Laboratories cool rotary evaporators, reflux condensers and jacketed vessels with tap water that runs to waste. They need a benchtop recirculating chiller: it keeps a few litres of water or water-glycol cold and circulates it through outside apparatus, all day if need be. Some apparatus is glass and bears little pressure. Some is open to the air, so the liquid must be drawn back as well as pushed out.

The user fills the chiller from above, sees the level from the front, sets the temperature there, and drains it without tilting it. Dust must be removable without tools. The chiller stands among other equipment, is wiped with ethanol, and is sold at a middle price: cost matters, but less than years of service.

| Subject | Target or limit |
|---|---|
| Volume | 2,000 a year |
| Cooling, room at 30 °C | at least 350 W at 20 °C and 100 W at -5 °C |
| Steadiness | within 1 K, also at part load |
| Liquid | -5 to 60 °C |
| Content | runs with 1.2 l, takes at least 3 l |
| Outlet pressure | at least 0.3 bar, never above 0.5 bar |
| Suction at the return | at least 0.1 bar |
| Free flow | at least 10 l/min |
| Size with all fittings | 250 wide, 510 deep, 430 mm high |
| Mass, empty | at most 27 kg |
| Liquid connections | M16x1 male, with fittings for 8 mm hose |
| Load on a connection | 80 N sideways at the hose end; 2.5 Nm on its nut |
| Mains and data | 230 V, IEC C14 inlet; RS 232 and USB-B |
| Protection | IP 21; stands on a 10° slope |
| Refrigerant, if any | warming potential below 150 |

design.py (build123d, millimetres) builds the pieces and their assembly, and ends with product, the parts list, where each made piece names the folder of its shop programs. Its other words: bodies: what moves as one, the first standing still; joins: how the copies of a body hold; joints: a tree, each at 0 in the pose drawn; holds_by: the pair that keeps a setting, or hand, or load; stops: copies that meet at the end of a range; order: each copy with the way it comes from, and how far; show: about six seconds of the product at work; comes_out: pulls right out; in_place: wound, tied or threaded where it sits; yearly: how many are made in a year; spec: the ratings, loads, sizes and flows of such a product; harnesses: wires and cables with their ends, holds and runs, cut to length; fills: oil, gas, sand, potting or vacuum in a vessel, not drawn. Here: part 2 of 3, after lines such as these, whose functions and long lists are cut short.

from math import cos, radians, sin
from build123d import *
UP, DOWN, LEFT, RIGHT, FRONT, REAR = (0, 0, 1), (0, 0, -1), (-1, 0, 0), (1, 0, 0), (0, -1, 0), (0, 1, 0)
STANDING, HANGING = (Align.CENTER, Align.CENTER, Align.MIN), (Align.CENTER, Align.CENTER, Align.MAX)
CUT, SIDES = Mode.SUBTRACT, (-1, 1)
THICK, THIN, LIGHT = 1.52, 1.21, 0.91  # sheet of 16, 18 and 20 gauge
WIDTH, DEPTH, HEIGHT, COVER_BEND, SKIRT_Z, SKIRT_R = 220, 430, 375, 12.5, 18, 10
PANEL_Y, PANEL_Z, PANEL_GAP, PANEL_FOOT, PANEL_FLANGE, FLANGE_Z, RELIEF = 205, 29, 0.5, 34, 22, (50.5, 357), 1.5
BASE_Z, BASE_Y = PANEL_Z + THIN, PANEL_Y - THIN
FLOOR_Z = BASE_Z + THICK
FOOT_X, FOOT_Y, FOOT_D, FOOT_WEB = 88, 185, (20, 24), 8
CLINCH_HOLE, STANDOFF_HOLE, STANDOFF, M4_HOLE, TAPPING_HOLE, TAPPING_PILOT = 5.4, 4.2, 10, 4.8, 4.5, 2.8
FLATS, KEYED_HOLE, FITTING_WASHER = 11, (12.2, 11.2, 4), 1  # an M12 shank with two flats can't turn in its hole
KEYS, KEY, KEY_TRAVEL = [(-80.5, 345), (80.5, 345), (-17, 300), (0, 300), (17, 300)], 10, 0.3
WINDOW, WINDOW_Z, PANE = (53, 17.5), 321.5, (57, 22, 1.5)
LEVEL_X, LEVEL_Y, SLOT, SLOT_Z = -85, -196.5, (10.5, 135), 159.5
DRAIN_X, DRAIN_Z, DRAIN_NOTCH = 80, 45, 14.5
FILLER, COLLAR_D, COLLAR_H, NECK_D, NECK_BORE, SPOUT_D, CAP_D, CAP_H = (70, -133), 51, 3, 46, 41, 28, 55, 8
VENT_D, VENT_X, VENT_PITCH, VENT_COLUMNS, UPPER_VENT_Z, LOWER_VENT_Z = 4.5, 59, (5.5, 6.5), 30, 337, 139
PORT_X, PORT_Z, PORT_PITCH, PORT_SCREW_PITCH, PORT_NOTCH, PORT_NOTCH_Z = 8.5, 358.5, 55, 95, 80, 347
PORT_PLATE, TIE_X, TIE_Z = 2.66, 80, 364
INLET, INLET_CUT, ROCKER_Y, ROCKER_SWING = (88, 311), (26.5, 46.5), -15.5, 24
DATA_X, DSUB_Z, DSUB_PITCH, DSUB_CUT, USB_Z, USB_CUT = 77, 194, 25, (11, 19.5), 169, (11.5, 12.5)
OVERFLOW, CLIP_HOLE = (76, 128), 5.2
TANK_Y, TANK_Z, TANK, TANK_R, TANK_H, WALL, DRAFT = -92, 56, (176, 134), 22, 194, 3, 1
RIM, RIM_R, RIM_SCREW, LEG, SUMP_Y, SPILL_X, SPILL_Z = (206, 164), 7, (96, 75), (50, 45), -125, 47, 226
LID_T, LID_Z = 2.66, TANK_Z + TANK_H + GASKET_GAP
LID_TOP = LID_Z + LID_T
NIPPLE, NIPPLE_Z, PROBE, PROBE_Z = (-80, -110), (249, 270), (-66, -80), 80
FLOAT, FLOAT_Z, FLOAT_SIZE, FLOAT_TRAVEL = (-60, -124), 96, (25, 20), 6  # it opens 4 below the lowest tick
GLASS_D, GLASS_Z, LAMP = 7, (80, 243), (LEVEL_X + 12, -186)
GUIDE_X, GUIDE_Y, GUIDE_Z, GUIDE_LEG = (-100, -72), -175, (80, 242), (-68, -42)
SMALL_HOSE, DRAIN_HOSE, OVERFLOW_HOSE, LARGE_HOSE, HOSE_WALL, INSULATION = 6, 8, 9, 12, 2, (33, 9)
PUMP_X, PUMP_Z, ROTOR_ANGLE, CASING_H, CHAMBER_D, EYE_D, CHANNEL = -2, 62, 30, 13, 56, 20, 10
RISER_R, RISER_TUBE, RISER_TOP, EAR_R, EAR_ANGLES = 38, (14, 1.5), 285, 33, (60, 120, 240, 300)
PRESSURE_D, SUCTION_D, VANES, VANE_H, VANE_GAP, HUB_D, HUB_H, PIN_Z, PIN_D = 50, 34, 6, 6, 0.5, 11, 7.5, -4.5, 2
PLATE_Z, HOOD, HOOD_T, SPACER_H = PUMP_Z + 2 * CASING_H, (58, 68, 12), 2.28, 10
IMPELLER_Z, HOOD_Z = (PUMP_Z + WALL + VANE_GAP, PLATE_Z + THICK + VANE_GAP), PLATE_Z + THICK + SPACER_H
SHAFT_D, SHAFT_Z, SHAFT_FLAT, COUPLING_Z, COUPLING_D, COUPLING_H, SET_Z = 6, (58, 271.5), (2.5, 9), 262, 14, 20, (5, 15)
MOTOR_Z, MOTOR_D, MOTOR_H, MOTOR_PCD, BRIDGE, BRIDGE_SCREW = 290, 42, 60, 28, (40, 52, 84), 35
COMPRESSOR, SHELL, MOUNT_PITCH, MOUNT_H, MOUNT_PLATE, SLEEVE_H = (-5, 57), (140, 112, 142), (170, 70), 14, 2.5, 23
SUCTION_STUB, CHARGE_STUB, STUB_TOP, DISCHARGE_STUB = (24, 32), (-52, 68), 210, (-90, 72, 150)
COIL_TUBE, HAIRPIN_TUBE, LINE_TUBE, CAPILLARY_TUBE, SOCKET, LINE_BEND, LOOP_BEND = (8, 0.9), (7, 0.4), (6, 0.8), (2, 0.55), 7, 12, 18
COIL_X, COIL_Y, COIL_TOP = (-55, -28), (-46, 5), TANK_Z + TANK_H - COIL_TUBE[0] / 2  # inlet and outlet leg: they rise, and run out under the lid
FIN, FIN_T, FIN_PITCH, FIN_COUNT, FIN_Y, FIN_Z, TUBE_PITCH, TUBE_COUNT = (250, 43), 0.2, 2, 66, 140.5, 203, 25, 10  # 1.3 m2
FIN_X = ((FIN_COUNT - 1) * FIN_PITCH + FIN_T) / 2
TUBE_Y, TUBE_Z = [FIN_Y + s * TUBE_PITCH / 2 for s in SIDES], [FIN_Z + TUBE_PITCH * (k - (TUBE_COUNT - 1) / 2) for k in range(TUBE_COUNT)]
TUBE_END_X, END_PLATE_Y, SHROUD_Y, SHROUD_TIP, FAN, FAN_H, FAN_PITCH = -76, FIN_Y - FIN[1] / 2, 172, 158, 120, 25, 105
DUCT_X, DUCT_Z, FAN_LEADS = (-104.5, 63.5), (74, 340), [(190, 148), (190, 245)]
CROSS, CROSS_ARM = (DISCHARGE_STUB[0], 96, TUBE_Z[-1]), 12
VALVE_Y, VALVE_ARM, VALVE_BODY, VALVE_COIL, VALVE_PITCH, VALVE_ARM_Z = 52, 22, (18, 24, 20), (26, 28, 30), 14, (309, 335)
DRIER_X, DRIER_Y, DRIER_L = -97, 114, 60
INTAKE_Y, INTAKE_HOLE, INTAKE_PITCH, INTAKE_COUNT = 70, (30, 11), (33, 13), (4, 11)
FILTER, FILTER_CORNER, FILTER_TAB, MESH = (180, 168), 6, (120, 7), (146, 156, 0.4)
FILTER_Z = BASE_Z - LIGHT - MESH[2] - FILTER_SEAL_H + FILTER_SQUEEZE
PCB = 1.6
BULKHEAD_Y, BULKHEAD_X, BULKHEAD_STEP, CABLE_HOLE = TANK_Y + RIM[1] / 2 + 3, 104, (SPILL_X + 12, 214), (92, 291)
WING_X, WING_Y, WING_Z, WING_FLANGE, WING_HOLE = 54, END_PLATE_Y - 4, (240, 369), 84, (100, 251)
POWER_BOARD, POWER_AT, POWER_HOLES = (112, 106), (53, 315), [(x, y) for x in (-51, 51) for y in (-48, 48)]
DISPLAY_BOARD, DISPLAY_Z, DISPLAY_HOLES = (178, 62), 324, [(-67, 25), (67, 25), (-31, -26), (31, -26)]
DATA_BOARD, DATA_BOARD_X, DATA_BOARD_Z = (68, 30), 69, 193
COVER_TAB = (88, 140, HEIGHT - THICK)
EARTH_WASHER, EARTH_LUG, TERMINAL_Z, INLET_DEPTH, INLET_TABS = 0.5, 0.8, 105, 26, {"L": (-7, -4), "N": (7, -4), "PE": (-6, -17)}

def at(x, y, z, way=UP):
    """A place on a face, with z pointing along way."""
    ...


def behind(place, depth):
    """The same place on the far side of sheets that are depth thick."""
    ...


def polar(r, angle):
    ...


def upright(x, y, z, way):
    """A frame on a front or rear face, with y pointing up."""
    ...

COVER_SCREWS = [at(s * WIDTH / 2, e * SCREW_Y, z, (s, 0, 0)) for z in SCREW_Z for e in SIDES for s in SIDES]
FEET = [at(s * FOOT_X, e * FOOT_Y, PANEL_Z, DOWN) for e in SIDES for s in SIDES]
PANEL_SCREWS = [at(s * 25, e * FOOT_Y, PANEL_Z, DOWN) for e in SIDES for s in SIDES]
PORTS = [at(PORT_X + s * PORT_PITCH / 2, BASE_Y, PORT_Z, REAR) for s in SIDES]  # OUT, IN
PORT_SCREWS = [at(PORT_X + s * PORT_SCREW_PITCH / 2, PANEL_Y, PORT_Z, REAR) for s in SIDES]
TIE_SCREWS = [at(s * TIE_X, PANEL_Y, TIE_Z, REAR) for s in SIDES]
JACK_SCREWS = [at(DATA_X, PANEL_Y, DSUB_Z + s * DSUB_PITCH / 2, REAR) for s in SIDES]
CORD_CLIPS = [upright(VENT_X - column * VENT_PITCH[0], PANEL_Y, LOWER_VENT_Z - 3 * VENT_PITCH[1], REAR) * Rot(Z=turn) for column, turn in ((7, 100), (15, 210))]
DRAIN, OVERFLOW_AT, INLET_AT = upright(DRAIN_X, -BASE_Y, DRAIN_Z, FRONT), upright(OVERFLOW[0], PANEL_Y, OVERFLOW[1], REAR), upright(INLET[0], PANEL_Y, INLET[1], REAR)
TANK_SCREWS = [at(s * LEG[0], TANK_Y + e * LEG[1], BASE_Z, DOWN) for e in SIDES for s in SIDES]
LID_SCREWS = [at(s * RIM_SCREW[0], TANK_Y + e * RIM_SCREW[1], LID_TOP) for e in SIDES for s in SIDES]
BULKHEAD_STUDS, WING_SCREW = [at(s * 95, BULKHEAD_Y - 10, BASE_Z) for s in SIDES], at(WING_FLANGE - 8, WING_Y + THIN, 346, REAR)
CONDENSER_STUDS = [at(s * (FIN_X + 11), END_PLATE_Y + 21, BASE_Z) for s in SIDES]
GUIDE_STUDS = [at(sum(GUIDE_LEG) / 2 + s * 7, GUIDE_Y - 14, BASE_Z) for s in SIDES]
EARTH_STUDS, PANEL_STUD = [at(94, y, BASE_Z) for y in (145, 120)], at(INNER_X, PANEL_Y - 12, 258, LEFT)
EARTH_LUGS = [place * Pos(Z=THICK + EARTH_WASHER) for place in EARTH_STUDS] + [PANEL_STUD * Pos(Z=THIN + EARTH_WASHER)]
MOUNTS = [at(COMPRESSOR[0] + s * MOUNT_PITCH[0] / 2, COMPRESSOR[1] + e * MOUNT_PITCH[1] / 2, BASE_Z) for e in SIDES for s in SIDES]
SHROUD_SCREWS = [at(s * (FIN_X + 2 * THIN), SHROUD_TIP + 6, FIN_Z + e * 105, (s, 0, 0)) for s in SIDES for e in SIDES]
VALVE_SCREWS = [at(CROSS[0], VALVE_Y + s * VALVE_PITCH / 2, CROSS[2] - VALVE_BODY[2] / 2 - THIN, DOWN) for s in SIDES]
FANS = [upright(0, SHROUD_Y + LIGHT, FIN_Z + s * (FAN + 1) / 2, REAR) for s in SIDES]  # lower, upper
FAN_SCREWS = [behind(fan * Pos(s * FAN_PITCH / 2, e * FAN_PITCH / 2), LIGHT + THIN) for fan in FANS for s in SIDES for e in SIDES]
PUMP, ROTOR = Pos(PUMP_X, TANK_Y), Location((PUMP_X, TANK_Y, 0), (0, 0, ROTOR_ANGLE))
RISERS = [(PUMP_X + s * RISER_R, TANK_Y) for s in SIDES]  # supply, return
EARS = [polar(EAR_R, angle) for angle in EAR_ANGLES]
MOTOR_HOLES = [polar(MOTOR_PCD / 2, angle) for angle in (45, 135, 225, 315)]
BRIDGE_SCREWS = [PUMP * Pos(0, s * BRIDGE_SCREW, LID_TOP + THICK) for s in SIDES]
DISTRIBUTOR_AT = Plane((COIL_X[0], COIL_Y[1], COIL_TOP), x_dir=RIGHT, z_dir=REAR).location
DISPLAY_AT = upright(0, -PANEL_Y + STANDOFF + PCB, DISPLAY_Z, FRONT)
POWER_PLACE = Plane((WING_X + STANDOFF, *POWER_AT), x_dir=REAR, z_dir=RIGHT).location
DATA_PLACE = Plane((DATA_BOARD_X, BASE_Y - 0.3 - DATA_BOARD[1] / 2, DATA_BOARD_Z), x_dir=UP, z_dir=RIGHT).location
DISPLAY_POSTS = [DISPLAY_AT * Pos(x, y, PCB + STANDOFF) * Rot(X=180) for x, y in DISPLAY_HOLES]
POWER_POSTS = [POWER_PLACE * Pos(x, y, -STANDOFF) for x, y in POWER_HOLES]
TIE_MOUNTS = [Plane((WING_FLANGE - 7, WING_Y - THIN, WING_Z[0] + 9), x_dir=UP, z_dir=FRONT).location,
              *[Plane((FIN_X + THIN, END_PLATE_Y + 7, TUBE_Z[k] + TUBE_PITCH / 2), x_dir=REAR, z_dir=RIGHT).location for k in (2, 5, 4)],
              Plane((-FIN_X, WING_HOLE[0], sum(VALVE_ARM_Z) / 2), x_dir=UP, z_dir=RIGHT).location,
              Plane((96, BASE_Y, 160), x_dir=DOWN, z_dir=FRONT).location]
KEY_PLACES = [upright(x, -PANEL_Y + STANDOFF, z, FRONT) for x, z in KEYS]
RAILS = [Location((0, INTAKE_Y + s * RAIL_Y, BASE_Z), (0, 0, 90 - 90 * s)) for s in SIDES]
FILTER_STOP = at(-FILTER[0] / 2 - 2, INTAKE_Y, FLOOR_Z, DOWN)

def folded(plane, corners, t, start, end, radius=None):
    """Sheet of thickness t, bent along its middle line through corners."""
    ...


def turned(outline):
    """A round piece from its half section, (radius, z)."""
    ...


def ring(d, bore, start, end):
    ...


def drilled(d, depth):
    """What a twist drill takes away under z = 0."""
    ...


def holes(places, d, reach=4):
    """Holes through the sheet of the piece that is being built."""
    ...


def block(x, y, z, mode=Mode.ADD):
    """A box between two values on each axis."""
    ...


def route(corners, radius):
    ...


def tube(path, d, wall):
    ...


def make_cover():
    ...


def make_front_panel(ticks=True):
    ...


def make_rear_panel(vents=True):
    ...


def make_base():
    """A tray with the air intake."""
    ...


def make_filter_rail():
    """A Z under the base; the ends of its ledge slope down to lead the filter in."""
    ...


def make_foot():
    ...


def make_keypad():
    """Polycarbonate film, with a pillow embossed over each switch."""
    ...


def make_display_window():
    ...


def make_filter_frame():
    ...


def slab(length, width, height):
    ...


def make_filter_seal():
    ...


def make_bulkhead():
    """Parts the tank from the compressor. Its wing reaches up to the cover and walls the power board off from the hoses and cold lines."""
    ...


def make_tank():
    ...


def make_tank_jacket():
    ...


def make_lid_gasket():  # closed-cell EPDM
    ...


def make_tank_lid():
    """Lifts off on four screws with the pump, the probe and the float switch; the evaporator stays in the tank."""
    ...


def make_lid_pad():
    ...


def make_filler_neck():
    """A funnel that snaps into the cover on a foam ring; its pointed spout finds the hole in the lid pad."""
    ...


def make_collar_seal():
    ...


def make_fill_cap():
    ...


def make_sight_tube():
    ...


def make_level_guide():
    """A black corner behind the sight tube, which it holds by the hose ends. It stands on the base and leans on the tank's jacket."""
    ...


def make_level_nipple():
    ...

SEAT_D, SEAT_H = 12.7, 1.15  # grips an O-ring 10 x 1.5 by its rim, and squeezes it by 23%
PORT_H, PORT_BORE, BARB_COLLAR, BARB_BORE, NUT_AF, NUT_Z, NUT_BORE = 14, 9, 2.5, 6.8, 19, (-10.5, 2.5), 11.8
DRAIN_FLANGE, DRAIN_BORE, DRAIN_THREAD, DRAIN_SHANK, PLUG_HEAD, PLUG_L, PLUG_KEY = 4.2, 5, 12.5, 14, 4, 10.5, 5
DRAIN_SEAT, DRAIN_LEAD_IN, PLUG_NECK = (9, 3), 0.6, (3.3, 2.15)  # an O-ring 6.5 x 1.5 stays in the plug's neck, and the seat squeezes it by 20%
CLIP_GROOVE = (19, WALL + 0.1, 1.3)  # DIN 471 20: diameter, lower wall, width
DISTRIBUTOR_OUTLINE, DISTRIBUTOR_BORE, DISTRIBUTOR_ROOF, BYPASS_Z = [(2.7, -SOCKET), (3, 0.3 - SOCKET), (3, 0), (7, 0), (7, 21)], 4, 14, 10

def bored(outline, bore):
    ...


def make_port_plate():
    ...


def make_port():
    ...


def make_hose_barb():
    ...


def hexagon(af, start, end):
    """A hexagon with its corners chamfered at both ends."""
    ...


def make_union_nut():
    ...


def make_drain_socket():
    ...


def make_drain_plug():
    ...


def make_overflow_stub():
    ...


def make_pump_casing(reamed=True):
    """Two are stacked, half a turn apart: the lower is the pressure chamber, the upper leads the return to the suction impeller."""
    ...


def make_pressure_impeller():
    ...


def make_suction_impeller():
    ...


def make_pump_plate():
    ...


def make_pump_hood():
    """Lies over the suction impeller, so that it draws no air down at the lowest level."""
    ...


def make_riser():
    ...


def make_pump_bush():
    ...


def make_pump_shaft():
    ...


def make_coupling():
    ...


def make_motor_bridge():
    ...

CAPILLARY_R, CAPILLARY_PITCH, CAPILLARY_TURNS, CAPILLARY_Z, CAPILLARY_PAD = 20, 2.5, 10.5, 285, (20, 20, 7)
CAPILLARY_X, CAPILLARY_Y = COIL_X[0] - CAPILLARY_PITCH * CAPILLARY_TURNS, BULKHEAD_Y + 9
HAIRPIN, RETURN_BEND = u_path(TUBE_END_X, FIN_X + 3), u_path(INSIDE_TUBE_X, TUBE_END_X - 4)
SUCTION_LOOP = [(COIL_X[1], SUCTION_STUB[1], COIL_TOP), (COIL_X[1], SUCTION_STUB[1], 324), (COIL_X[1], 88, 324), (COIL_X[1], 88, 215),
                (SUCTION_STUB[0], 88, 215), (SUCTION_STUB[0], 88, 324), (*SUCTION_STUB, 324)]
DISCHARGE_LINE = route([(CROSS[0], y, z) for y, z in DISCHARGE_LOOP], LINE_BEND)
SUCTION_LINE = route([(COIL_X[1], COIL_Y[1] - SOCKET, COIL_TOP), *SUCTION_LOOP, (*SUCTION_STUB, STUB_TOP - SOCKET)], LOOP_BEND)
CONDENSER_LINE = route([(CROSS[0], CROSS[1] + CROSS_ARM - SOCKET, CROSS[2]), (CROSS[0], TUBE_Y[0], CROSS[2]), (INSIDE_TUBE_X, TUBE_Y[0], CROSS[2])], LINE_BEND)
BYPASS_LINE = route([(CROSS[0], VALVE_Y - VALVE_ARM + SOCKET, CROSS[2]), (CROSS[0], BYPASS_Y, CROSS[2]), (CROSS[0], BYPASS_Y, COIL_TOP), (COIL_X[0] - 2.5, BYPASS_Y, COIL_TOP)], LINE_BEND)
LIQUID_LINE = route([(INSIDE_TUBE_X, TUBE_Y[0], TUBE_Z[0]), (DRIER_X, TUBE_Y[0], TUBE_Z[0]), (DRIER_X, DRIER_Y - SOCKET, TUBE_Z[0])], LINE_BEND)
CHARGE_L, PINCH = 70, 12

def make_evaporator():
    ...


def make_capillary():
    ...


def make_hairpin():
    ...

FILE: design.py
def make_return_bend():
    return tube(RETURN_BEND, *LINE_TUBE)


def make_discharge_line():
    return tube(DISCHARGE_LINE, *LINE_TUBE)


def make_condenser_line():
    return tube(CONDENSER_LINE, *LINE_TUBE)


def make_bypass_line():
    return tube(BYPASS_LINE, *LINE_TUBE)


def make_liquid_line():
    return tube(LIQUID_LINE, *LINE_TUBE)


def make_suction_line():
    return tube(SUCTION_LINE, *LINE_TUBE)


def make_charging_tube():
    """Pinched shut after charging."""
    d, wall = LINE_TUBE
    round_to = CHARGE_L - PINCH - 1.2 * d
    with BuildPart() as piece:
        with BuildSketch(Plane.XY.offset(round_to)):
            Circle(d / 2)
        with BuildSketch(Plane.XY.offset(CHARGE_L - PINCH)) as flat:
            SlotOverall(9, 2 * wall, rotation=90)
        loft()
        extrude(flat.sketch, PINCH)
        add(ring(d, d - 2 * wall, 0, round_to))
    return piece.part


def make_distributor():
    """Feeds the evaporator: liquid from the capillary at its end, hot gas from the bypass at the side."""
    with BuildPart() as distributor:
        add(bored(DISTRIBUTOR_OUTLINE, CAPILLARY_TUBE[0] + 0.1))
        with Locations((0, 0, DISTRIBUTOR_ROOF)):
            Cylinder(DISTRIBUTOR_BORE / 2, DISTRIBUTOR_ROOF + SOCKET, align=HANGING, mode=CUT)
        add(at(-7, 0, BYPASS_Z, LEFT) * drilled(LINE_TUBE[0] + 0.1, 5.5), mode=CUT)
    return distributor.part


def make_fin_stack():
    length = 2 * FIN_X
    with BuildPart() as fins:
        with Locations(*[(0, 0, k * FIN_PITCH) for k in range(FIN_COUNT)]):
            Box(*FIN, FIN_T, align=STANDING)
        with GridLocations(TUBE_PITCH, TUBE_PITCH, TUBE_COUNT, 2):
            Cylinder(HAIRPIN_TUBE[0] / 2 + FIN_T, length, align=STANDING)
            Cylinder(HAIRPIN_TUBE[0] / 2, length, align=STANDING, mode=CUT)
    return fins.part


def end_plate(side):
    """Carries the condenser: a slotted foot that slides onto a stud in the base, and an arm to the rear panel."""
    x, z, y, arm = side * (FIN_X + THIN / 2), FLOOR_Z + THIN / 2, BASE_Y - THIN / 2, (TIE_Z - 8, TIE_Z + 8)
    with BuildPart() as plate:
        add(folded(Plane.XZ, [(x, arm[1]), (x, z), (side * (FIN_X + 18), z)], THIN, -SHROUD_Y + 3, -END_PLATE_Y))
        add(folded(Plane.XY, [(x, SHROUD_TIP), (x, y), (side * (TIE_X + 8), y)], THIN, *arm))
        holes([at(x, row, height, RIGHT) for row in TUBE_Y for height in TUBE_Z], HAIRPIN_TUBE[0])
        holes(SHROUD_SCREWS, TAPPING_PILOT)
        holes(TIE_SCREWS, CLINCH_HOLE)
        with BuildSketch(Plane.XY.offset(FLOOR_Z)):
            with Locations(*[(stud.position.X, END_PLATE_Y) for stud in CONDENSER_STUDS]):
                SlotOverall(2 * (CONDENSER_STUDS[0].position.Y - END_PLATE_Y) + M4_HOLE, M4_HOLE, rotation=90)
        extrude(amount=THIN, mode=CUT)
    return plate.part


def make_left_end_plate():
    """An arm reaches forward, with a shelf for the bypass valve."""
    x, y, z = -FIN_X - THIN / 2, VALVE_BODY[1] / 2, CROSS[2] - VALVE_BODY[2] / 2 - THIN / 2
    with BuildPart() as plate:
        add(end_plate(-1))
        block((-FIN_X - THIN, -FIN_X), (VALVE_Y - y, END_PLATE_Y), VALVE_ARM_Z)
        add(folded(Plane.XZ, [(x, VALVE_ARM_Z[1]), (x, z), (CROSS[0] - 8, z)], THIN, -VALVE_Y - y, -VALVE_Y + y))
        holes(VALVE_SCREWS, 3.6)
    return plate.part


def make_right_end_plate():
    """A tab holds the bulkhead's wing."""
    x, y, z = FIN_X + THIN / 2, WING_Y + THIN / 2, WING_SCREW.position.Z
    with BuildPart() as plate:
        add(end_plate(1))
        add(folded(Plane.XY, [(x, END_PLATE_Y + 5), (x, y), (WING_FLANGE, y)], THIN, z - 8, z + 8))
        holes([WING_SCREW], M4_HOLE)
    return plate.part


def make_fan_shroud():
    x, y, z, tip = FIN_X + 1.5 * THIN, SHROUD_Y - THIN / 2, FIN[0] / 2 + THIN, SHROUD_TIP
    with BuildPart() as shroud:
        add(folded(Plane.XY, [(-x, tip), (-x, y), (x, y), (x, tip)], THIN, FIN_Z - z + 4, FIN_Z + z - 4))
        add(folded(Plane.YZ, [(tip, FIN_Z - z), (y, FIN_Z - z), (y, FIN_Z + z), (tip, FIN_Z + z)], THIN, -FIN_X + 1.5, FIN_X - 1.5))
        holes(FANS, FAN - 4)
        holes(FAN_SCREWS, 5.2)
        holes(SHROUD_SCREWS, TAPPING_HOLE)
    return shroud.part


def make_exhaust_duct():
    """Leads the fans' air to the rear vents, so that none comes round to the condenser again or passes the filter by."""
    (left, right), (low, high), y, tip = DUCT_X, DUCT_Z, SHROUD_Y + LIGHT / 2, BASE_Y - PANEL_GAP
    with BuildPart() as duct:
        add(folded(Plane.XY, [(left, tip), (left, y), (right, y), (right, tip)], LIGHT, low + 2, high - 2))
        add(folded(Plane.YZ, [(tip, low), (y, low), (y, high), (tip, high)], LIGHT, left + 2, right - 2))
        holes(FANS, FAN - 4)
        holes(FAN_SCREWS, 5.2)
        holes([at(right, y, z, RIGHT) for y, z in FAN_LEADS], 12)
    return duct.part


# ---------------------------------------------------------------- circuit boards, bare
def board(size, screws=()):
    with BuildPart() as piece:
        with BuildSketch():
            Rectangle(*size)
            if screws:
                with Locations(*screws):
                    Circle(1.6, mode=CUT)
        extrude(amount=PCB)
    return piece.part


def make_display_board():
    return board(DISPLAY_BOARD, DISPLAY_HOLES)


def make_power_board():
    return board(POWER_BOARD, POWER_HOLES)


def make_interface_board():
    with BuildPart() as piece:
        add(board(DATA_BOARD))
        for z, pitch, y, d in ((DSUB_Z, DSUB_PITCH, -10.2, 3.2), (USB_Z, 12, -5, 2.3)):  # the sockets' legs
            holes([at(z - DATA_BOARD_Z + s * pitch / 2, y, 0) for s in SIDES], d)
    return piece.part


# ---------------------------------------------------------------- bought parts
def screw(d, length, head, high, key=0, point=False):
    """A round-headed screw, with a hex socket or a cross recess."""
    tip = [(0.1 * d, -length), (d / 2, 0.8 * d - length)] if point else [(0.39 * d, -length), (d / 2, 0.12 * d - length)]
    with BuildPart() as piece:
        with BuildSketch(Plane.XZ):
            with BuildLine():
                side = high * (0.15 if key else 0.5)
                Polyline((head * 0.24, high), (0, high), (0, -length), *tip, (d / 2, 0), (head / 2, 0), (head / 2, side))
                RadiusArc((head / 2, side), (head * 0.24, high), -head / 2)
            make_face()
        revolve(axis=Axis.Z)
        with BuildSketch(Plane.XY.offset(high)):
            if key:
                RegularPolygon(key / 2, 6, major_radius=False)
            else:
                with PolarLocations(0, 2, angular_range=180):
                    Rectangle(0.9 * d, 0.2 * d)
        extrude(amount=-0.6 * high, mode=CUT)
    return piece.part


def cap_screw(d, length, head, key):
    with BuildPart() as piece:
        add(turned([(0, d), (0.46 * head, d), (head / 2, 0.9 * d), (head / 2, 0), (d / 2, 0), (d / 2, 0.12 * d - length), (0.39 * d, -length), (0, -length)]))
        with BuildSketch(Plane.XY.offset(d)):
            RegularPolygon(key / 2, 6, major_radius=False)
        extrude(amount=-0.55 * d, mode=CUT)
    return piece.part


def nut(d, af, high):
    with BuildPart() as piece:
        add(hexagon(af, 0, high))
        Hole(d / 2)
    return piece.part


def lock_nut(d, af, high, total):
    with BuildPart() as piece:
        add(nut(d, af, high))
        add(bored([(0.47 * af, high), (0.4 * af, total)], d))
    return piece.part


def pin(d, length):
    return turned([(0, 0), (d / 2, 0), (d / 2, length - 0.1 * d), (0.4 * d, length), (0, length)])


def o_ring(bore):
    with BuildPart() as piece:
        Torus(bore / 2 + 0.75, 0.75)
    return piece.part


def circlip():
    with BuildPart() as clip:
        add(ring(24, CLIP_GROOVE[0], 0, 1.2))
        block((0, 13), (-1.5, 1.5), (0, 1.2), CUT)
    return clip.part


def grommet(bore, hole, d, sheet, under=2, over=2):
    """Rubber in a hole of a sheet that lies from z = 0 up."""
    return bored([(d / 2, -under), (d / 2, 0), (hole / 2, 0), (hole / 2, sheet), (d / 2, sheet), (d / 2, sheet + over)], bore)


def ear_clamp(hose):
    r = hose / 2 + HOSE_WALL - 0.2
    with BuildPart() as clamp:
        with Locations((r + 1.4, 0)):
            Box(2.4, 3.5, 5)
        add(ring(2 * r + 1, 2 * r, -2.5, 2.5))
    return clamp.part


def compressor():
    """Hermetic, with its feet, terminal box and three stubs; z = FLOOR_Z is the floor that it stands on."""
    place, top = Pos(*COMPRESSOR), FLOOR_Z + MOUNT_H + MOUNT_PLATE
    with BuildPart() as unit:
        with BuildSketch(Plane.XY.offset(top)):
            with Locations(place):
                RectangleRounded(*SHELL[:2], 45)
        extrude(amount=SHELL[2])
        fillet(unit.edges().group_by(Axis.Z)[-1], 35)
        fillet(unit.edges().group_by(Axis.Z)[0], 15)
        with BuildSketch(Plane.XY.offset(top)):
            with Locations(place):
                with GridLocations(0, MOUNT_PITCH[1], 1, 2):
                    SlotCenterToCenter(MOUNT_PITCH[0], 26)
                with GridLocations(*MOUNT_PITCH, 2, 2):
                    Circle(8, mode=CUT)
        extrude(amount=-MOUNT_PLATE)
        block((50, 95), (COMPRESSOR[1] - 22, COMPRESSOR[1] + 22), (65, TERMINAL_Z))
        with Locations(at(*SUCTION_STUB, STUB_TOP), at(*CHARGE_STUB, STUB_TOP)):
            Cylinder(4, 45, align=HANGING)
            Hole(3.1, 20)
        x, y, z = DISCHARGE_STUB
        add(tube(route([(x + 20, y - 22, z), (x, y - 22, z), (x, y, z)], 8), 8, 0.9))
    return unit.part


def drier():
    return turned([(3.1, 0), (4, 0), (4, 6), (8, 13), (8, DRIER_L - 14), (2, DRIER_L - 6), (2, DRIER_L), (1.05, DRIER_L), (1.05, DRIER_L - 8), (3.1, DRIER_L - 12)])


def cross():
    arms = [at(0, 0, 0, way) for way in (FRONT, REAR, DOWN, UP)]
    with BuildPart() as fitting:
        with Locations(*arms[::2]):
            Cylinder(4, 2 * CROSS_ARM)
        with Locations(*arms[::2]):
            Cylinder(2.2, 2 * CROSS_ARM, mode=CUT)
        with Locations(*[arm * Pos(Z=CROSS_ARM) for arm in arms]):
            Cylinder(3.1, SOCKET, align=HANGING, mode=CUT)
    return fitting.part


def bypass_valve():
    """Shut without current; pulsed open, it lets hot gas into the evaporator and so trims the cooling."""
    tail, (_, length, height) = CROSS[1] - CROSS_ARM + SOCKET - VALVE_Y, VALVE_BODY
    with BuildPart() as valve:
        Box(*VALVE_BODY)
        with Locations((0, 0, height / 2)):
            Box(*VALVE_COIL, align=STANDING)
        add(at(0, 0, 0, REAR) * ring(LINE_TUBE[0], 4.4, length / 2, tail))
        add(at(0, 0, 0, FRONT) * turned([(2.2, length / 2), (4, length / 2), (4, VALVE_ARM), (3.1, VALVE_ARM), (3.1, VALVE_ARM - SOCKET), (2.2, VALVE_ARM - SOCKET)]))
        holes([at(0, s * VALVE_PITCH / 2, -height / 2) for s in SIDES], 3, 7)
    return valve.part


def pressure_switch():
    """Its contact lies in the coil circuit of the compressor's relay."""
    return turned([(2.2, CROSS_ARM - SOCKET), (3, CROSS_ARM - SOCKET), (3, 26), (10, 28), (10, 48), (0, 48), (0, 26), (2.2, 26)])


def suction_wrap():
    return tube(route([(COIL_X[1], BULKHEAD_Y - 1, COIL_TOP), *SUCTION_LOOP, (*SUCTION_STUB, STUB_TOP - 12)], LOOP_BEND), LINE_TUBE[0] + 16, 8)


def distributor_wrap():
    start, (r, end) = BULKHEAD_Y - 1 - COIL_Y[1], DISTRIBUTOR_OUTLINE[-1]
    with BuildPart() as wrap:
        add(turned([(COIL_TUBE[0] / 2, 0), (COIL_TUBE[0] / 2, start), (r + 8, start), (r + 8, end + 6), (1, end + 6), (1, end), (r, end), (r, 0)]))
        holes([at(-r - 4, 0, BYPASS_Z, LEFT)], LINE_TUBE[0], 6)
    return wrap.part


def fan_frame():
    with BuildPart() as frame:
        with BuildSketch():
            RectangleRounded(FAN, FAN, 6)
            Circle(FAN / 2 - 2, mode=CUT)
            with GridLocations(FAN_PITCH, FAN_PITCH, 2, 2):
                Circle(2.15, mode=CUT)
        extrude(amount=FAN_H)
        with BuildSketch(Plane.XY.offset(FAN_H)):
            Circle(22)
            with PolarLocations(0, 2, 45, 180):
                Rectangle(FAN + 4, 5)
        extrude(amount=-3)
        with Locations((0, 0, 6)):
            Cylinder(4, FAN_H - 7, align=STANDING)
    return frame.part


def fan_rotor():
    with BuildPart() as rotor:
        with Locations((0, 0, 11)), PolarLocations(38, 7):
            Box(40, 30, 1.4, rotation=(32, 0, 0))
        Cylinder(FAN / 2 - 3.5, FAN_H, align=STANDING, mode=Mode.INTERSECT)
        add(turned([(0, 1), (23, 1), (23, 21), (4.05, 21), (4.05, 5.9), (0, 5.9)]))
    return rotor.part


def motor():
    with BuildPart() as body:
        add(turned([(3.05, -2), (8, -2), (8, 0), (MOTOR_D / 2, 0), (MOTOR_D / 2, MOTOR_H), (0, MOTOR_H), (0, 40.1), (8.1, 40.1), (8.1, 9.9), (3.05, 9.9)]))
        holes([at(x, y, 0) for x, y in MOTOR_HOLES], 3, 7)
    return body.part


def motor_shaft():
    with BuildPart() as shaft:
        add(turned([(0, -18), (3, -18), (3, 10), (8, 10), (8, 40), (0, 40)]))
        block((SHAFT_FLAT[0], 3), (-3, 3), (-18, -5), CUT)
    return shaft.part


def probe():
    with BuildPart() as sensor:
        add(hexagon(13, 0, 8))
        add(turned([(0, 0), (4, 0), (4, -9), (2, -9), (2, PROBE_Z - LID_TOP), (0, PROBE_Z - LID_TOP)]))
    return sensor.part


def float_stem():
    """It holds the reed contact; z = 0 is the underside of the lid."""
    low, high = FLOAT_Z - FLOAT_TRAVEL - LID_Z, FLOAT_Z + FLOAT_SIZE[1] - LID_Z
    with BuildPart() as stem:
        add(hexagon(13, -5, 0))
        add(turned([(0, 10), (4, 10), (4, high + 2), (6, high + 2), (6, high), (4, high), (4, low), (6, low), (6, low - 2), (0, low - 2)]))
    return stem.part


def mains_inlet():
    """IEC 60320 C14, with a drawer for two fuses, a well for the rocker and three tabs of 4.8."""
    with BuildPart() as inlet:
        with BuildSketch():
            RectangleRounded(29, 49, 2)
        extrude(amount=2)
        Box(INLET_CUT[0] - 0.2, INLET_CUT[1] - 0.2, INLET_DEPTH, align=HANGING)
        with Locations((0, 0, -THIN - 0.05)):
            Box(12, INLET_CUT[1] + 1, 3, align=HANGING)  # snaps
        with BuildSketch(Plane.XY.offset(2)):
            Polygon((-12.2, 6), (12.2, 6), (12.2, 17.5), (7.5, 22.3), (-7.5, 22.3), (-12.2, 17.5), align=None)
        extrude(amount=-17, mode=CUT)
        with Locations((-7, 12, -15), (7, 12, -15)):
            Box(2, 4, 12, align=STANDING)
        with Locations((0, 16, -15)):
            Box(2, 4, 15, align=STANDING)
        with BuildSketch(Plane.XY.offset(2)):
            with Locations((0, -1.5)):
                Rectangle(21, 12)
                Rectangle(19.5, 10.5, mode=CUT)
        extrude(amount=-2, mode=CUT)
        with Locations((0, ROCKER_Y, 2)):
            Box(20.4, 11.4, 8, align=HANGING, mode=CUT)
            holes([at(0, 0, -2, REAR)], 2.1, 6.5)
        with Locations(*[(x, y, -INLET_DEPTH) for x, y in INLET_TABS.values()]):
            Box(4.8, 0.8, 7, align=HANGING)
    return inlet.part


def rocker():
    with BuildPart() as key:
        with BuildSketch(Plane.XZ):
            Polygon((-9, -2.5), (9, -2.5), (9, 4), (0, 2.5), (-9, 4), align=None)
        extrude(amount=5.5, both=True)
        Cylinder(1, 12.8, rotation=(90, 0, 0))
    return key.part


def dsub_socket():
    """D-sub 9, angled; z = 0 is the face of its flange."""
    with BuildPart() as socket:
        block((DATA_X - DATA_BOARD_X - PCB, -6.2), (-15.4, 15.4), (-12, 0))
        with BuildSketch() as shell:
            Trapezoid(17, 8, 80, rotation=90)
            fillet(shell.vertices(), 2.4)
        extrude(amount=6)
        holes([at(x, 2.77 * (k - (count - 1) / 2), 6) for x, count in ((1.42, 5), (-1.42, 4)) for k in range(count)], 1.2, 5)
        holes([at(0, s * DSUB_PITCH / 2, 0) for s in SIDES], 2.85, 7)
    return socket.part


def jack_screw():
    with BuildPart() as post:
        add(nut(2.85, 4.75, 5))
        add(turned([(0, 0.5), (2, 0.5), (2, 0), (1.425, 0), (1.425, -6), (0, -6)]))
    return post.part


def usb_socket():
    with BuildPart() as socket:
        block((DATA_X - DATA_BOARD_X - PCB, -4.6), (-6, 6), (-16, 0))
        with Locations((0.9, 0, 0)):
            Box(7.8, 8.5, 9, align=HANGING, mode=CUT)
    return socket.part


def dust_plug():
    with BuildPart() as plug:
        Box(13.5, 13, 1, align=STANDING)
        Box(2.5, 5, 5, align=STANDING)
        Box(8, 8.7, 5, align=HANGING)
    return plug.part


def cord_clip():
    with BuildPart() as clip:
        with BuildSketch(Plane.XZ):
            with Locations((3, 0.75)):
                Rectangle(15, 1.5)
            with Locations((10.5, 4.5)):
                Circle(4.5)
                Circle(3.3, mode=CUT)
        extrude(amount=5, both=True)
        Hole(CLIP_HOLE / 2)
    return clip.part


def earth_tab():
    with BuildPart() as tab:
        block((-3.15, 3.15), (-0.4, 9), (-0.8, 0))
        block((-3.15, 3.15), (-0.4, 0.4), (-10, 0))
    return tab.part


def tie_mount():
    with BuildPart() as mount:
        Box(12.5, 12.5, 1, align=STANDING)
        Box(7, 4, 3.4, align=STANDING)
        block((-1.6, 1.6), (-2, 2), (1, 2.4), CUT)
    return mount.part


def push_rivet():
    r = VENT_D / 2
    return turned([(0, 3.6), (1.8, 3.3), (3.2, 2.3), (3.2, 1.5), (CLIP_HOLE / 2, 1.5), (CLIP_HOLE / 2, 0), (r, 0), (r, -THIN), (r + 0.3, -THIN - 0.3), (1.5, -5), (0, -5)])


def key_switch():
    with BuildPart() as switch:
        Box(6, 6, 3.6, align=STANDING)
        add(turned([(0, 2 - KEY_TRAVEL), (2.25, 2 - KEY_TRAVEL), (2.25, 3), (1.8, 3), (1.8, 3.6), (0, 3.6)]), mode=CUT)
    return switch.part


def key_plunger():
    return turned([(0, 2), (2.2, 2), (2.2, 3), (1.75, 3), (1.75, STANDOFF), (0, STANDOFF)])


def lamp():
    with BuildPart() as led:
        add(turned([(0, 0), (2.9, 0), (2.9, 1), (2.5, 1), (2.5, 8.6), (0, 8.6)]))
        fillet(led.edges().filter_by(GeomType.CIRCLE).sort_by(Axis.Z)[-1], 2.3)
        with GridLocations(2.5, 0, 2, 1):
            Box(0.5, 0.5, 4, align=HANGING)
    return led.part


HOSES = {  # bore, bend radius (three diameters inside), the ways that the clamps' ears point, corners
    "Supply hose": (LARGE_HOSE, 56, (FRONT, DOWN), [(*RISERS[0], RISER_TOP - 20), (*RISERS[0], PORT_Z), (PORTS[0].position.X, 100, PORT_Z), (PORTS[0].position.X, BASE_Y - 6, PORT_Z)]),
    "Return hose": (LARGE_HOSE, 56, (FRONT, DOWN), [(*RISERS[1], RISER_TOP - 20), (*RISERS[1], PORT_Z), (PORTS[1].position.X, BASE_Y - 6, PORT_Z)]),
    "Overflow hose": (OVERFLOW_HOSE, 46, (RIGHT, RIGHT), [(SPILL_X, -6, SPILL_Z), (SPILL_X, 56, SPILL_Z), (96, 70, 180), (OVERFLOW[0], 96, OVERFLOW[1]), (OVERFLOW[0], PANEL_Y - 11, OVERFLOW[1])]),
    "Drain hose": (DRAIN_HOSE, 0, (DOWN, UP), [(DRAIN_X, SUMP_Y - 8, DRAIN_Z), (DRAIN_X, -BASE_Y + 15, DRAIN_Z)]),
    "Lower level hose": (SMALL_HOSE, 35, (DOWN, LEFT), [(-DRAIN_X, SUMP_Y - 8, DRAIN_Z), (-DRAIN_X, SUMP_Y - 28, DRAIN_Z), (LEVEL_X, LEVEL_Y, DRAIN_Z), (LEVEL_X, LEVEL_Y, GLASS_Z[0] + 13)]),
    "Upper level hose": (SMALL_HOSE, 35, (LEFT, LEFT), [(LEVEL_X, LEVEL_Y, GLASS_Z[1] - 14), (LEVEL_X, LEVEL_Y, 290), (*NIPPLE, 318), (*NIPPLE, NIPPLE_Z[1] - 13)])}


def hose(name):
    bore, radius, _, corners = HOSES[name]
    return tube(route(corners, radius), bore + 2 * HOSE_WALL, HOSE_WALL)


def hose_sleeve(name):
    """Foam over the whole hose; the cover flattens its top."""
    _, radius, _, corners = HOSES[name]
    with BuildPart() as foam:
        add(tube(route(corners, radius), *INSULATION))
        split(bisect_by=Plane.XY.offset(HEIGHT - THICK), keep=Keep.BOTTOM)
    return foam.part


def hose_ends(bore):
    """Where the clamps sit on all hoses of that bore."""
    ends = [(Vector(corners[a]), Vector(corners[b]), ears[a]) for size, _, ears, corners in HOSES.values() if size == bore for a, b in ((0, 1), (-1, -2))]
    return [Plane(end + (far - end).normalized() * 7, x_dir=ear, z_dir=far - end).location for end, far, ear in ends]


if __name__ == "__main__":
    button, pan_m3, sheet_screw = screw(4, 8, 7.6, 2.2, 2.5), screw(3, 6, 5.6, 2.4), screw(3.5, 9.5, 6.6, 2.9, point=True)
    boss_screw, rim_screw, foot_screw, casing_screw = screw(4.8, 16, 9.1, 4, point=True), screw(4.2, 13, 8, 3.5, point=True), screw(4, 16, 8, 3.1), cap_screw(3, 40, 5.5, 2.5)
    clinch, standoff = bored([(2.7, -0.9), (2.7, 0), (3.95, 0), (3.95, 2)], 4), ring(STANDOFF_HOLE, 3, 0, STANDOFF)
    stud, mount_stud, earth_nut, nut_m12 = pin(4, 10), pin(6, 35), nut(4, 7, 3.2), nut(12, 18, 6)
    nut_m4, nut_m6 = lock_nut(4, 7, 3.2, 5), lock_nut(6, 10, 5.2, 7)
    washer, mount_washer, sleeve, seal = ring(9, 4.3, 0, 0.8), ring(18, 6.4, 0, 1.6), ring(9, 6.4, 0, SLEEVE_H), o_ring(10)
    mount = grommet(9, 16, 24, MOUNT_PLATE, MOUNT_H, SLEEVE_H - MOUNT_H - MOUNT_PLATE)
    foot, port, barb, union, casing, riser = make_foot(), make_port(), make_hose_barb(), make_union_nut(), make_pump_casing(), make_riser()
    hairpin, return_bend, switch, plunger, dowel = make_hairpin(), make_return_bend(), key_switch(), key_plunger(), pin(PIN_D, 10)
    large_clamp, overflow_clamp, drain_clamp, small_clamp = (ear_clamp(bore) for bore in (LARGE_HOSE, OVERFLOW_HOSE, DRAIN_HOSE, SMALL_HOSE))
    rail, fan, rotor, spacer, toothed_washer, nut_m8 = make_filter_rail(), fan_frame(), fan_rotor(), ring(6, 3.2, 0, SPACER_H), ring(8, 4.3, 0, EARTH_WASHER), nut(8, 13, 4)
    fitting_backs = behind(DRAIN, THICK), behind(OVERFLOW_AT, THIN)
    clip, rivet, jack = cord_clip(), push_rivet(), jack_screw()
    grub = turned([(0, 0), (2, 0), (2, -3.5), (1.5, -4), (0, -4)])
    tank_at, filter_at = Pos(0, TANK_Y, TANK_Z), Pos(0, INTAKE_Y, FILTER_Z)
    assembly = Compound(children=[
        Location() * make_base(),  # Base-1
        Location() * make_cover(),  # Cover-1
        Location() * make_front_panel(),  # Front panel-1
        Location() * make_rear_panel(),  # Rear panel-1
        Location() * make_bulkhead(),  # Bulkhead-1
        *[place * button for place in COVER_SCREWS],  # Cover screw
        *[place * Pos(Z=EARTH_WASHER) * button for place in PANEL_SCREWS[:2]],  # Panel screw
        *[place * button for place in PANEL_SCREWS[2:] + PORT_SCREWS + TIE_SCREWS],  # Panel screw
        WING_SCREW * screw(4, 6, 7.6, 2.2, 2.5),  # Wing screw-1
        *[behind(place, 2 * THICK) * clinch for place in COVER_SCREWS[:4]],  # Clinch nut
        *[behind(place, THICK + THIN) * clinch for place in COVER_SCREWS[4:] + FEET + PANEL_SCREWS],  # Clinch nut
        *[behind(place, 2 * THIN) * clinch for place in TIE_SCREWS + [WING_SCREW]],  # Clinch nut
        *[place * foot for place in FEET],  # Foot
        *[place * Pos(Z=FOOT_WEB) * washer for place in FEET],  # Foot washer
        *[place * Pos(Z=FOOT_WEB + 0.8) * foot_screw for place in FEET],  # Foot screw
        *[place * stud for place in BULKHEAD_STUDS + CONDENSER_STUDS + GUIDE_STUDS + [FILTER_STOP]],  # Stud
        *[place * Pos(Z=THICK + THIN) * nut_m4 for place in BULKHEAD_STUDS + CONDENSER_STUDS + GUIDE_STUDS],  # Nut
        *[place * stud for place in EARTH_STUDS + [PANEL_STUD]],  # Earth stud
        *[lug * Pos(Z=-EARTH_WASHER) * toothed_washer for lug in EARTH_LUGS],  # Earth washer
        *[place * toothed_washer for place in PANEL_SCREWS[:2]],  # Earth washer
        *[lug * Pos(Z=EARTH_LUG) * earth_nut for lug in EARTH_LUGS],  # Earth nut
        Pos(*COVER_TAB) * earth_tab(),  # Earth tab-1
        *[place * rail for place in RAILS],  # Filter rail
        filter_at * make_filter_frame(),  # Filter frame-1
        filter_at * Pos(Z=LIGHT) * slab(*MESH),  # Filter mesh-1
        filter_at * Pos(Z=LIGHT + MESH[2]) * make_filter_seal(),  # Filter seal-1
        tank_at * make_tank(),  # Tank-1
        tank_at * make_tank_jacket(),  # Tank jacket-1
        tank_at * Pos(Z=TANK_H) * make_lid_gasket(),  # Lid gasket-1
        *[place * boss_screw for place in TANK_SCREWS],  # Tank screw
        Location() * make_tank_lid(),  # Tank lid-1
        Pos(Z=LID_TOP) * make_lid_pad(),  # Lid pad-1
        *[place * rim_screw for place in LID_SCREWS],  # Lid screw
        *[place * sheet_screw for place in SHROUD_SCREWS],  # Sheet screw

        at(*FILLER, HEIGHT) * make_collar_seal(),  # Collar seal-1
        at(*FILLER, HEIGHT) * make_filler_neck(),  # Filler neck-1
        at(*FILLER, HEIGHT + COLLAR_H) * make_fill_cap(),  # Fill cap-1
        at(*PROBE, LID_TOP) * probe(),  # Temperature probe-1
        at(*FLOAT, LID_Z) * float_stem(),  # Float switch-1
        at(*FLOAT, FLOAT_Z) * ring(FLOAT_SIZE[0], 8.6, 0, FLOAT_SIZE[1]),  # Float-1
        *[place * nut_m8 for place in (at(*PROBE, LID_Z, DOWN), at(*FLOAT, LID_TOP))],  # Probe nut
        at(*NIPPLE, NIPPLE_Z[0]) * make_level_nipple(),  # Level nipple-1
        Location() * make_level_guide(),  # Level guide-1
        at(LEVEL_X, LEVEL_Y, GLASS_Z[0]) * make_sight_tube(),  # Sight tube-1
        at(*LAMP, GUIDE_Z[1] + 1, DOWN) * lamp(),  # Level lamp-1
        PUMP * Pos(Z=PLATE_Z) * make_pump_plate(),  # Pump plate-1
        *[Pos(*place, PLATE_Z) * riser for place in RISERS],  # Riser
        PUMP * Location((0, 0, PUMP_Z), (0, 0, 180)) * casing,  # Pump casing-1
        PUMP * Pos(Z=PUMP_Z + CASING_H) * casing,  # Pump casing-2
        PUMP * Pos(Z=PUMP_Z + CASING_H) * make_pump_bush(),  # Pump bush-1
        PUMP * Pos(Z=PUMP_Z + CASING_H + CLIP_GROOVE[1]) * circlip(),  # Circlip-1
        *[PUMP * at(x, y, PUMP_Z, DOWN) * casing_screw for x, y in EARS],  # Casing screw
        *[PUMP * at(x, y, PLATE_Z + THICK) * spacer for x, y in EARS],  # Hood spacer
        PUMP * Pos(Z=HOOD_Z) * make_pump_hood(),  # Pump hood-1
        ROTOR * make_pump_shaft(),  # Pump shaft-1
        ROTOR * Pos(Z=IMPELLER_Z[0]) * make_pressure_impeller(),  # Pressure impeller-1
        ROTOR * Pos(Z=IMPELLER_Z[1]) * make_suction_impeller(),  # Suction impeller-1
        *[ROTOR * at(-5, 0, z + PIN_Z, RIGHT) * dowel for z in IMPELLER_Z],  # Impeller pin
        ROTOR * Pos(Z=COUPLING_Z) * make_coupling(),  # Coupling-1
        *[ROTOR * at(4 + SHAFT_FLAT[0], 0, COUPLING_Z + z, RIGHT) * grub for z in SET_Z],  # Set screw
        *[place * button for place in BRIDGE_SCREWS],  # Bridge screw
        PUMP * make_motor_bridge(),  # Motor bridge-1
        PUMP * Pos(Z=MOTOR_Z) * motor(),  # Pump motor-1
        ROTOR * Pos(Z=MOTOR_Z) * motor_shaft(),  # Motor shaft-1
        *[PUMP * at(x, y, MOTOR_Z - THICK, DOWN) * pan_m3 for x, y in MOTOR_HOLES],  # Motor screw
        Location() * compressor(),  # Compressor-1
        *[place * mount_stud for place in MOUNTS],  # Mount stud
        *[place * Pos(Z=THICK + MOUNT_H) * mount for place in MOUNTS],  # Mount grommet
        *[place * Pos(Z=THICK) * sleeve for place in MOUNTS],  # Mount sleeve
        *[place * Pos(Z=THICK + SLEEVE_H) * mount_washer for place in MOUNTS],  # Mount washer
        *[place * Pos(Z=THICK + SLEEVE_H + 1.6) * nut_m6 for place in MOUNTS],  # Mount nut
        Plane((-FIN_X, FIN_Y, FIN_Z), x_dir=UP, z_dir=RIGHT).location * make_fin_stack(),  # Fin stack-1
        *[Location((0, FIN_Y, z), (90, 0, 0)) * hairpin for z in TUBE_Z],  # Hairpin
        *[Pos(0, TUBE_Y[1 - k % 2], z + TUBE_PITCH / 2) * return_bend for k, z in enumerate(TUBE_Z[:-1])],  # Return bend
        Location() * make_left_end_plate(),  # Left end plate-1
        Location() * make_right_end_plate(),  # Right end plate-1
        Location() * make_fan_shroud(),  # Fan shroud-1
        Location() * make_exhaust_duct(),  # Exhaust duct-1
        *[place * fan for place in FANS],  # Fan
        *[place * rotor for place in FANS],  # Fan rotor
        *[place * boss_screw for place in FAN_SCREWS],  # Fan screw
        Location() * make_discharge_line(),  # Discharge line-1
        Pos(*CROSS) * cross(),  # Cross-1
        Pos(*CROSS) * pressure_switch(),  # Pressure switch-1
        Location() * make_condenser_line(),  # Condenser line-1
        Pos(CROSS[0], VALVE_Y, CROSS[2]) * bypass_valve(),  # Bypass valve-1
        *[place * pan_m3 for place in VALVE_SCREWS],  # Valve screw
        Location() * make_bypass_line(),  # Bypass line-1
        Location() * make_liquid_line(),  # Liquid line-1
        at(DRIER_X, DRIER_Y, TUBE_Z[0], FRONT) * drier(),  # Drier-1
        Location() * make_capillary(),  # Capillary-1
        at(CAPILLARY_X, BULKHEAD_Y + THIN, BULKHEAD_STEP[1] - 14, REAR) * slab(*CAPILLARY_PAD),  # Capillary pad-1
        DISTRIBUTOR_AT * make_distributor(),  # Distributor-1
        DISTRIBUTOR_AT * distributor_wrap(),  # Distributor wrap-1
        Location() * make_evaporator(),  # Evaporator-1
        Location() * make_suction_line(),  # Suction line-1
        Location() * suction_wrap(),  # Suction wrap-1
        at(*CHARGE_STUB, STUB_TOP - SOCKET) * make_charging_tube(),  # Charging tube-1
        upright(PORT_X, BASE_Y, PORT_Z, REAR) * make_port_plate(),  # Port plate-1
        *[place * port for place in PORTS],  # Port
        *[place * Pos(Z=PORT_H - SEAT_H / 2) * seal for place in PORTS],  # O-ring
        *[place * Pos(Z=PORT_H) * barb for place in PORTS],  # Hose barb
        *[place * Pos(Z=PORT_H + BARB_COLLAR) * union for place in PORTS],  # Union nut
        DRAIN * make_drain_socket(),  # Drain socket-1
        DRAIN * Pos(Z=DRAIN_FLANGE - PLUG_NECK[1] / 2) * o_ring(6.5),  # Plug ring-1
        DRAIN * Pos(Z=DRAIN_FLANGE) * make_drain_plug(),  # Drain plug-1
        OVERFLOW_AT * make_overflow_stub(),  # Overflow stub-1
        *[place * ring(20.5, 13, 0, FITTING_WASHER) for place in fitting_backs],  # Fitting washer
        *[place * Pos(Z=FITTING_WASHER) * nut_m12 for place in fitting_backs],  # Fitting nut
        Location() * hose("Supply hose"),  # Supply hose-1
        Location() * hose("Return hose"),  # Return hose-1
        Location() * hose("Overflow hose"),  # Overflow hose-1
        Location() * hose("Drain hose"),  # Drain hose-1
        Location() * hose("Lower level hose"),  # Lower level hose-1
        Location() * hose("Upper level hose"),  # Upper level hose-1
        *[place * large_clamp for place in hose_ends(LARGE_HOSE)],  # Large hose clamp
        *[place * overflow_clamp for place in hose_ends(OVERFLOW_HOSE)],  # Overflow hose clamp
        *[place * drain_clamp for place in hose_ends(DRAIN_HOSE)],  # Drain hose clamp
        *[place * small_clamp for place in hose_ends(SMALL_HOSE)],  # Small hose clamp
        Location() * hose_sleeve("Supply hose"),  # Supply sleeve-1
        Location() * hose_sleeve("Return hose"),  # Return sleeve-1
        upright(0, -PANEL_Y, 0, FRONT) * make_keypad(),  # Keypad-1
        upright(0, -PANEL_Y + PANE[2], WINDOW_Z, FRONT) * make_display_window(),  # Display window-1
        DISPLAY_AT * make_display_board(),  # Display board-1
        *[place * switch for place in KEY_PLACES],  # Key switch
        *[place * plunger for place in KEY_PLACES],  # Key plunger
        POWER_PLACE * make_power_board(),  # Power board-1
        *[place * standoff for place in DISPLAY_POSTS + POWER_POSTS],  # Standoff
        *[place * Pos(Z=STANDOFF + PCB) * pan_m3 for place in DISPLAY_POSTS + POWER_POSTS],  # Board screw
        *[place * grommet(9, 12, 16, THIN) for place in (at(CABLE_HOLE[0], BULKHEAD_Y, CABLE_HOLE[1], REAR), at(WING_X, *WING_HOLE, RIGHT))],  # Cable grommet
        *[at(DUCT_X[1] - LIGHT / 2, y, z, RIGHT) * grommet(9, 12, 16, LIGHT) for y, z in FAN_LEADS],  # Fan grommet
        *[place * tie_mount() for place in TIE_MOUNTS],  # Tie mount
        DATA_PLACE * make_interface_board(),  # Interface board-1
        upright(DATA_X, BASE_Y, DSUB_Z, REAR) * dsub_socket(),  # Serial socket-1
        upright(DATA_X, BASE_Y, USB_Z, REAR) * usb_socket(),  # USB socket-1
        upright(DATA_X - 0.9, PANEL_Y, USB_Z, REAR) * dust_plug(),  # Dust plug-1
        *[place * jack for place in JACK_SCREWS],  # Jack screw
        INLET_AT * mains_inlet(),  # Mains inlet-1
        INLET_AT * Location((0, ROCKER_Y, 0), (0, ROCKER_SWING / 2, 0)) * rocker(),  # Mains rocker-1
        *[place * clip for place in CORD_CLIPS],  # Cord clip
        *[place * rivet for place in CORD_CLIPS],  # Push rivet
    ])


def made(folder, material, finish=None, **more):
    return {"folder": folder, "material": material, "finish": finish or material, **more}


def bought(name, finish, material=None, **more):
    return {"bought": name, "finish": finish, **({"material": material} if material else {}), **more}


def thread(male, d, start, end, pitch=1, place=(0, 0)):
    return {"male": male, "d": d, "pitch": pitch, "from": [*place, start], "to": [*place, end]}


def copies(name, *numbers):
    return [f"{name}-{k}" for k in numbers]


def joined(how, piece, others):
    return [[other, piece, how] for other in others]


def put(names, way, travel=60, **more):
    return {"put": [names] if isinstance(names, str) else names, "from": list(way), "travel": travel, **more}


def group(name, *steps):
    return {"group": name, "steps": list(steps)}


def slip_on(name, *pieces):
    return {"put": list(pieces), "along": f"{name}-1"}


def fit_hose(name, size, clamp, way):
    # the clamps are threaded on first, and the hose is bent onto one end after the other
    return [put(f"{name}-1", way), slip_on(name, *copies(f"{size} hose clamp", clamp, clamp + 1))]


STEEL, GALVANISED, STAINLESS, SILVER = "steel DC01", "galvanised steel DX51D", "stainless steel 316", "stainless steel"
BLACK, RUBBER, GREY = "black plastic", "black rubber", "#4d505e paint"
PUMP_RADIAL = [*polar(1, ROTOR_ANGLE), 0]
KEY_NAMES = ["power key", "menu key", "minus key", "plus key", "enter key"]
BASE_NUTS = copies("Clinch nut", 1, 2, 3, 4, *range(9, 17))
BASE_STUDS = copies("Stud", 1, 2, 3, 4, 5, 6) + copies("Mount stud", 1, 2, 3, 4) + copies("Earth stud", 1, 2)
CLAMPS = {"Large": LARGE_HOSE, "Overflow": OVERFLOW_HOSE, "Drain": DRAIN_HOSE, "Small": SMALL_HOSE}
HAIRPINS, RETURN_BENDS = copies("Hairpin", *range(1, TUBE_COUNT + 1)), copies("Return bend", *range(1, TUBE_COUNT))
CIRCUIT = [HAIRPINS[0], "Liquid line-1", "Drier-1", "Capillary-1", "Distributor-1", "Evaporator-1", "Suction line-1", "Compressor-1", "Discharge line-1", "Cross-1", "Condenser line-1", HAIRPINS[-1]]
BYPASS = ["Pressure switch-1", "Cross-1", "Bypass valve-1", "Bypass line-1", "Distributor-1"]
HOSE_ENDS = {"Supply hose-1": ["Riser-1", "Port-1"], "Return hose-1": ["Riser-2", "Port-2"], "Overflow hose-1": ["Tank-1", "Overflow stub-1"],
             "Drain hose-1": ["Tank-1", "Drain socket-1"], "Lower level hose-1": ["Tank-1", "Sight tube-1"], "Upper level hose-1": ["Sight tube-1", "Level nipple-1"]}

TABS = {name: (INLET_AT * Pos(x, y, -INLET_DEPTH - 6)).position for name, (x, y) in INLET_TABS.items()}
MAINS_WIRE, PE_WIRE, TERMINAL_X = "1 mm2", "1 mm2 green-yellow", 88


def plug(board, ref):
    return {"board": f"{board} board-1", "ref": ref}


def lead(copy, place, way, by="lead", row=RIGHT, pitch=2, **more):
    return {"on": copy, "by": by, "at": list(place), "out": list(way), "row": list(row), "pitch": pitch, **more}


def earth(k, way):
    return {"on": f"Earth stud-{k}", "by": "ring M4", "at": EARTH_LUGS[k - 1].position, "out": way, "row": Plane(EARTH_LUGS[k - 1]).z_dir}


def tie(k):
    place = TIE_MOUNTS[k - 1]
    return {"tie": {"tie": f"Tie mount-{k}", "at": (place * Pos(Z=5.8)).position, "along": Plane(place).x_dir}}
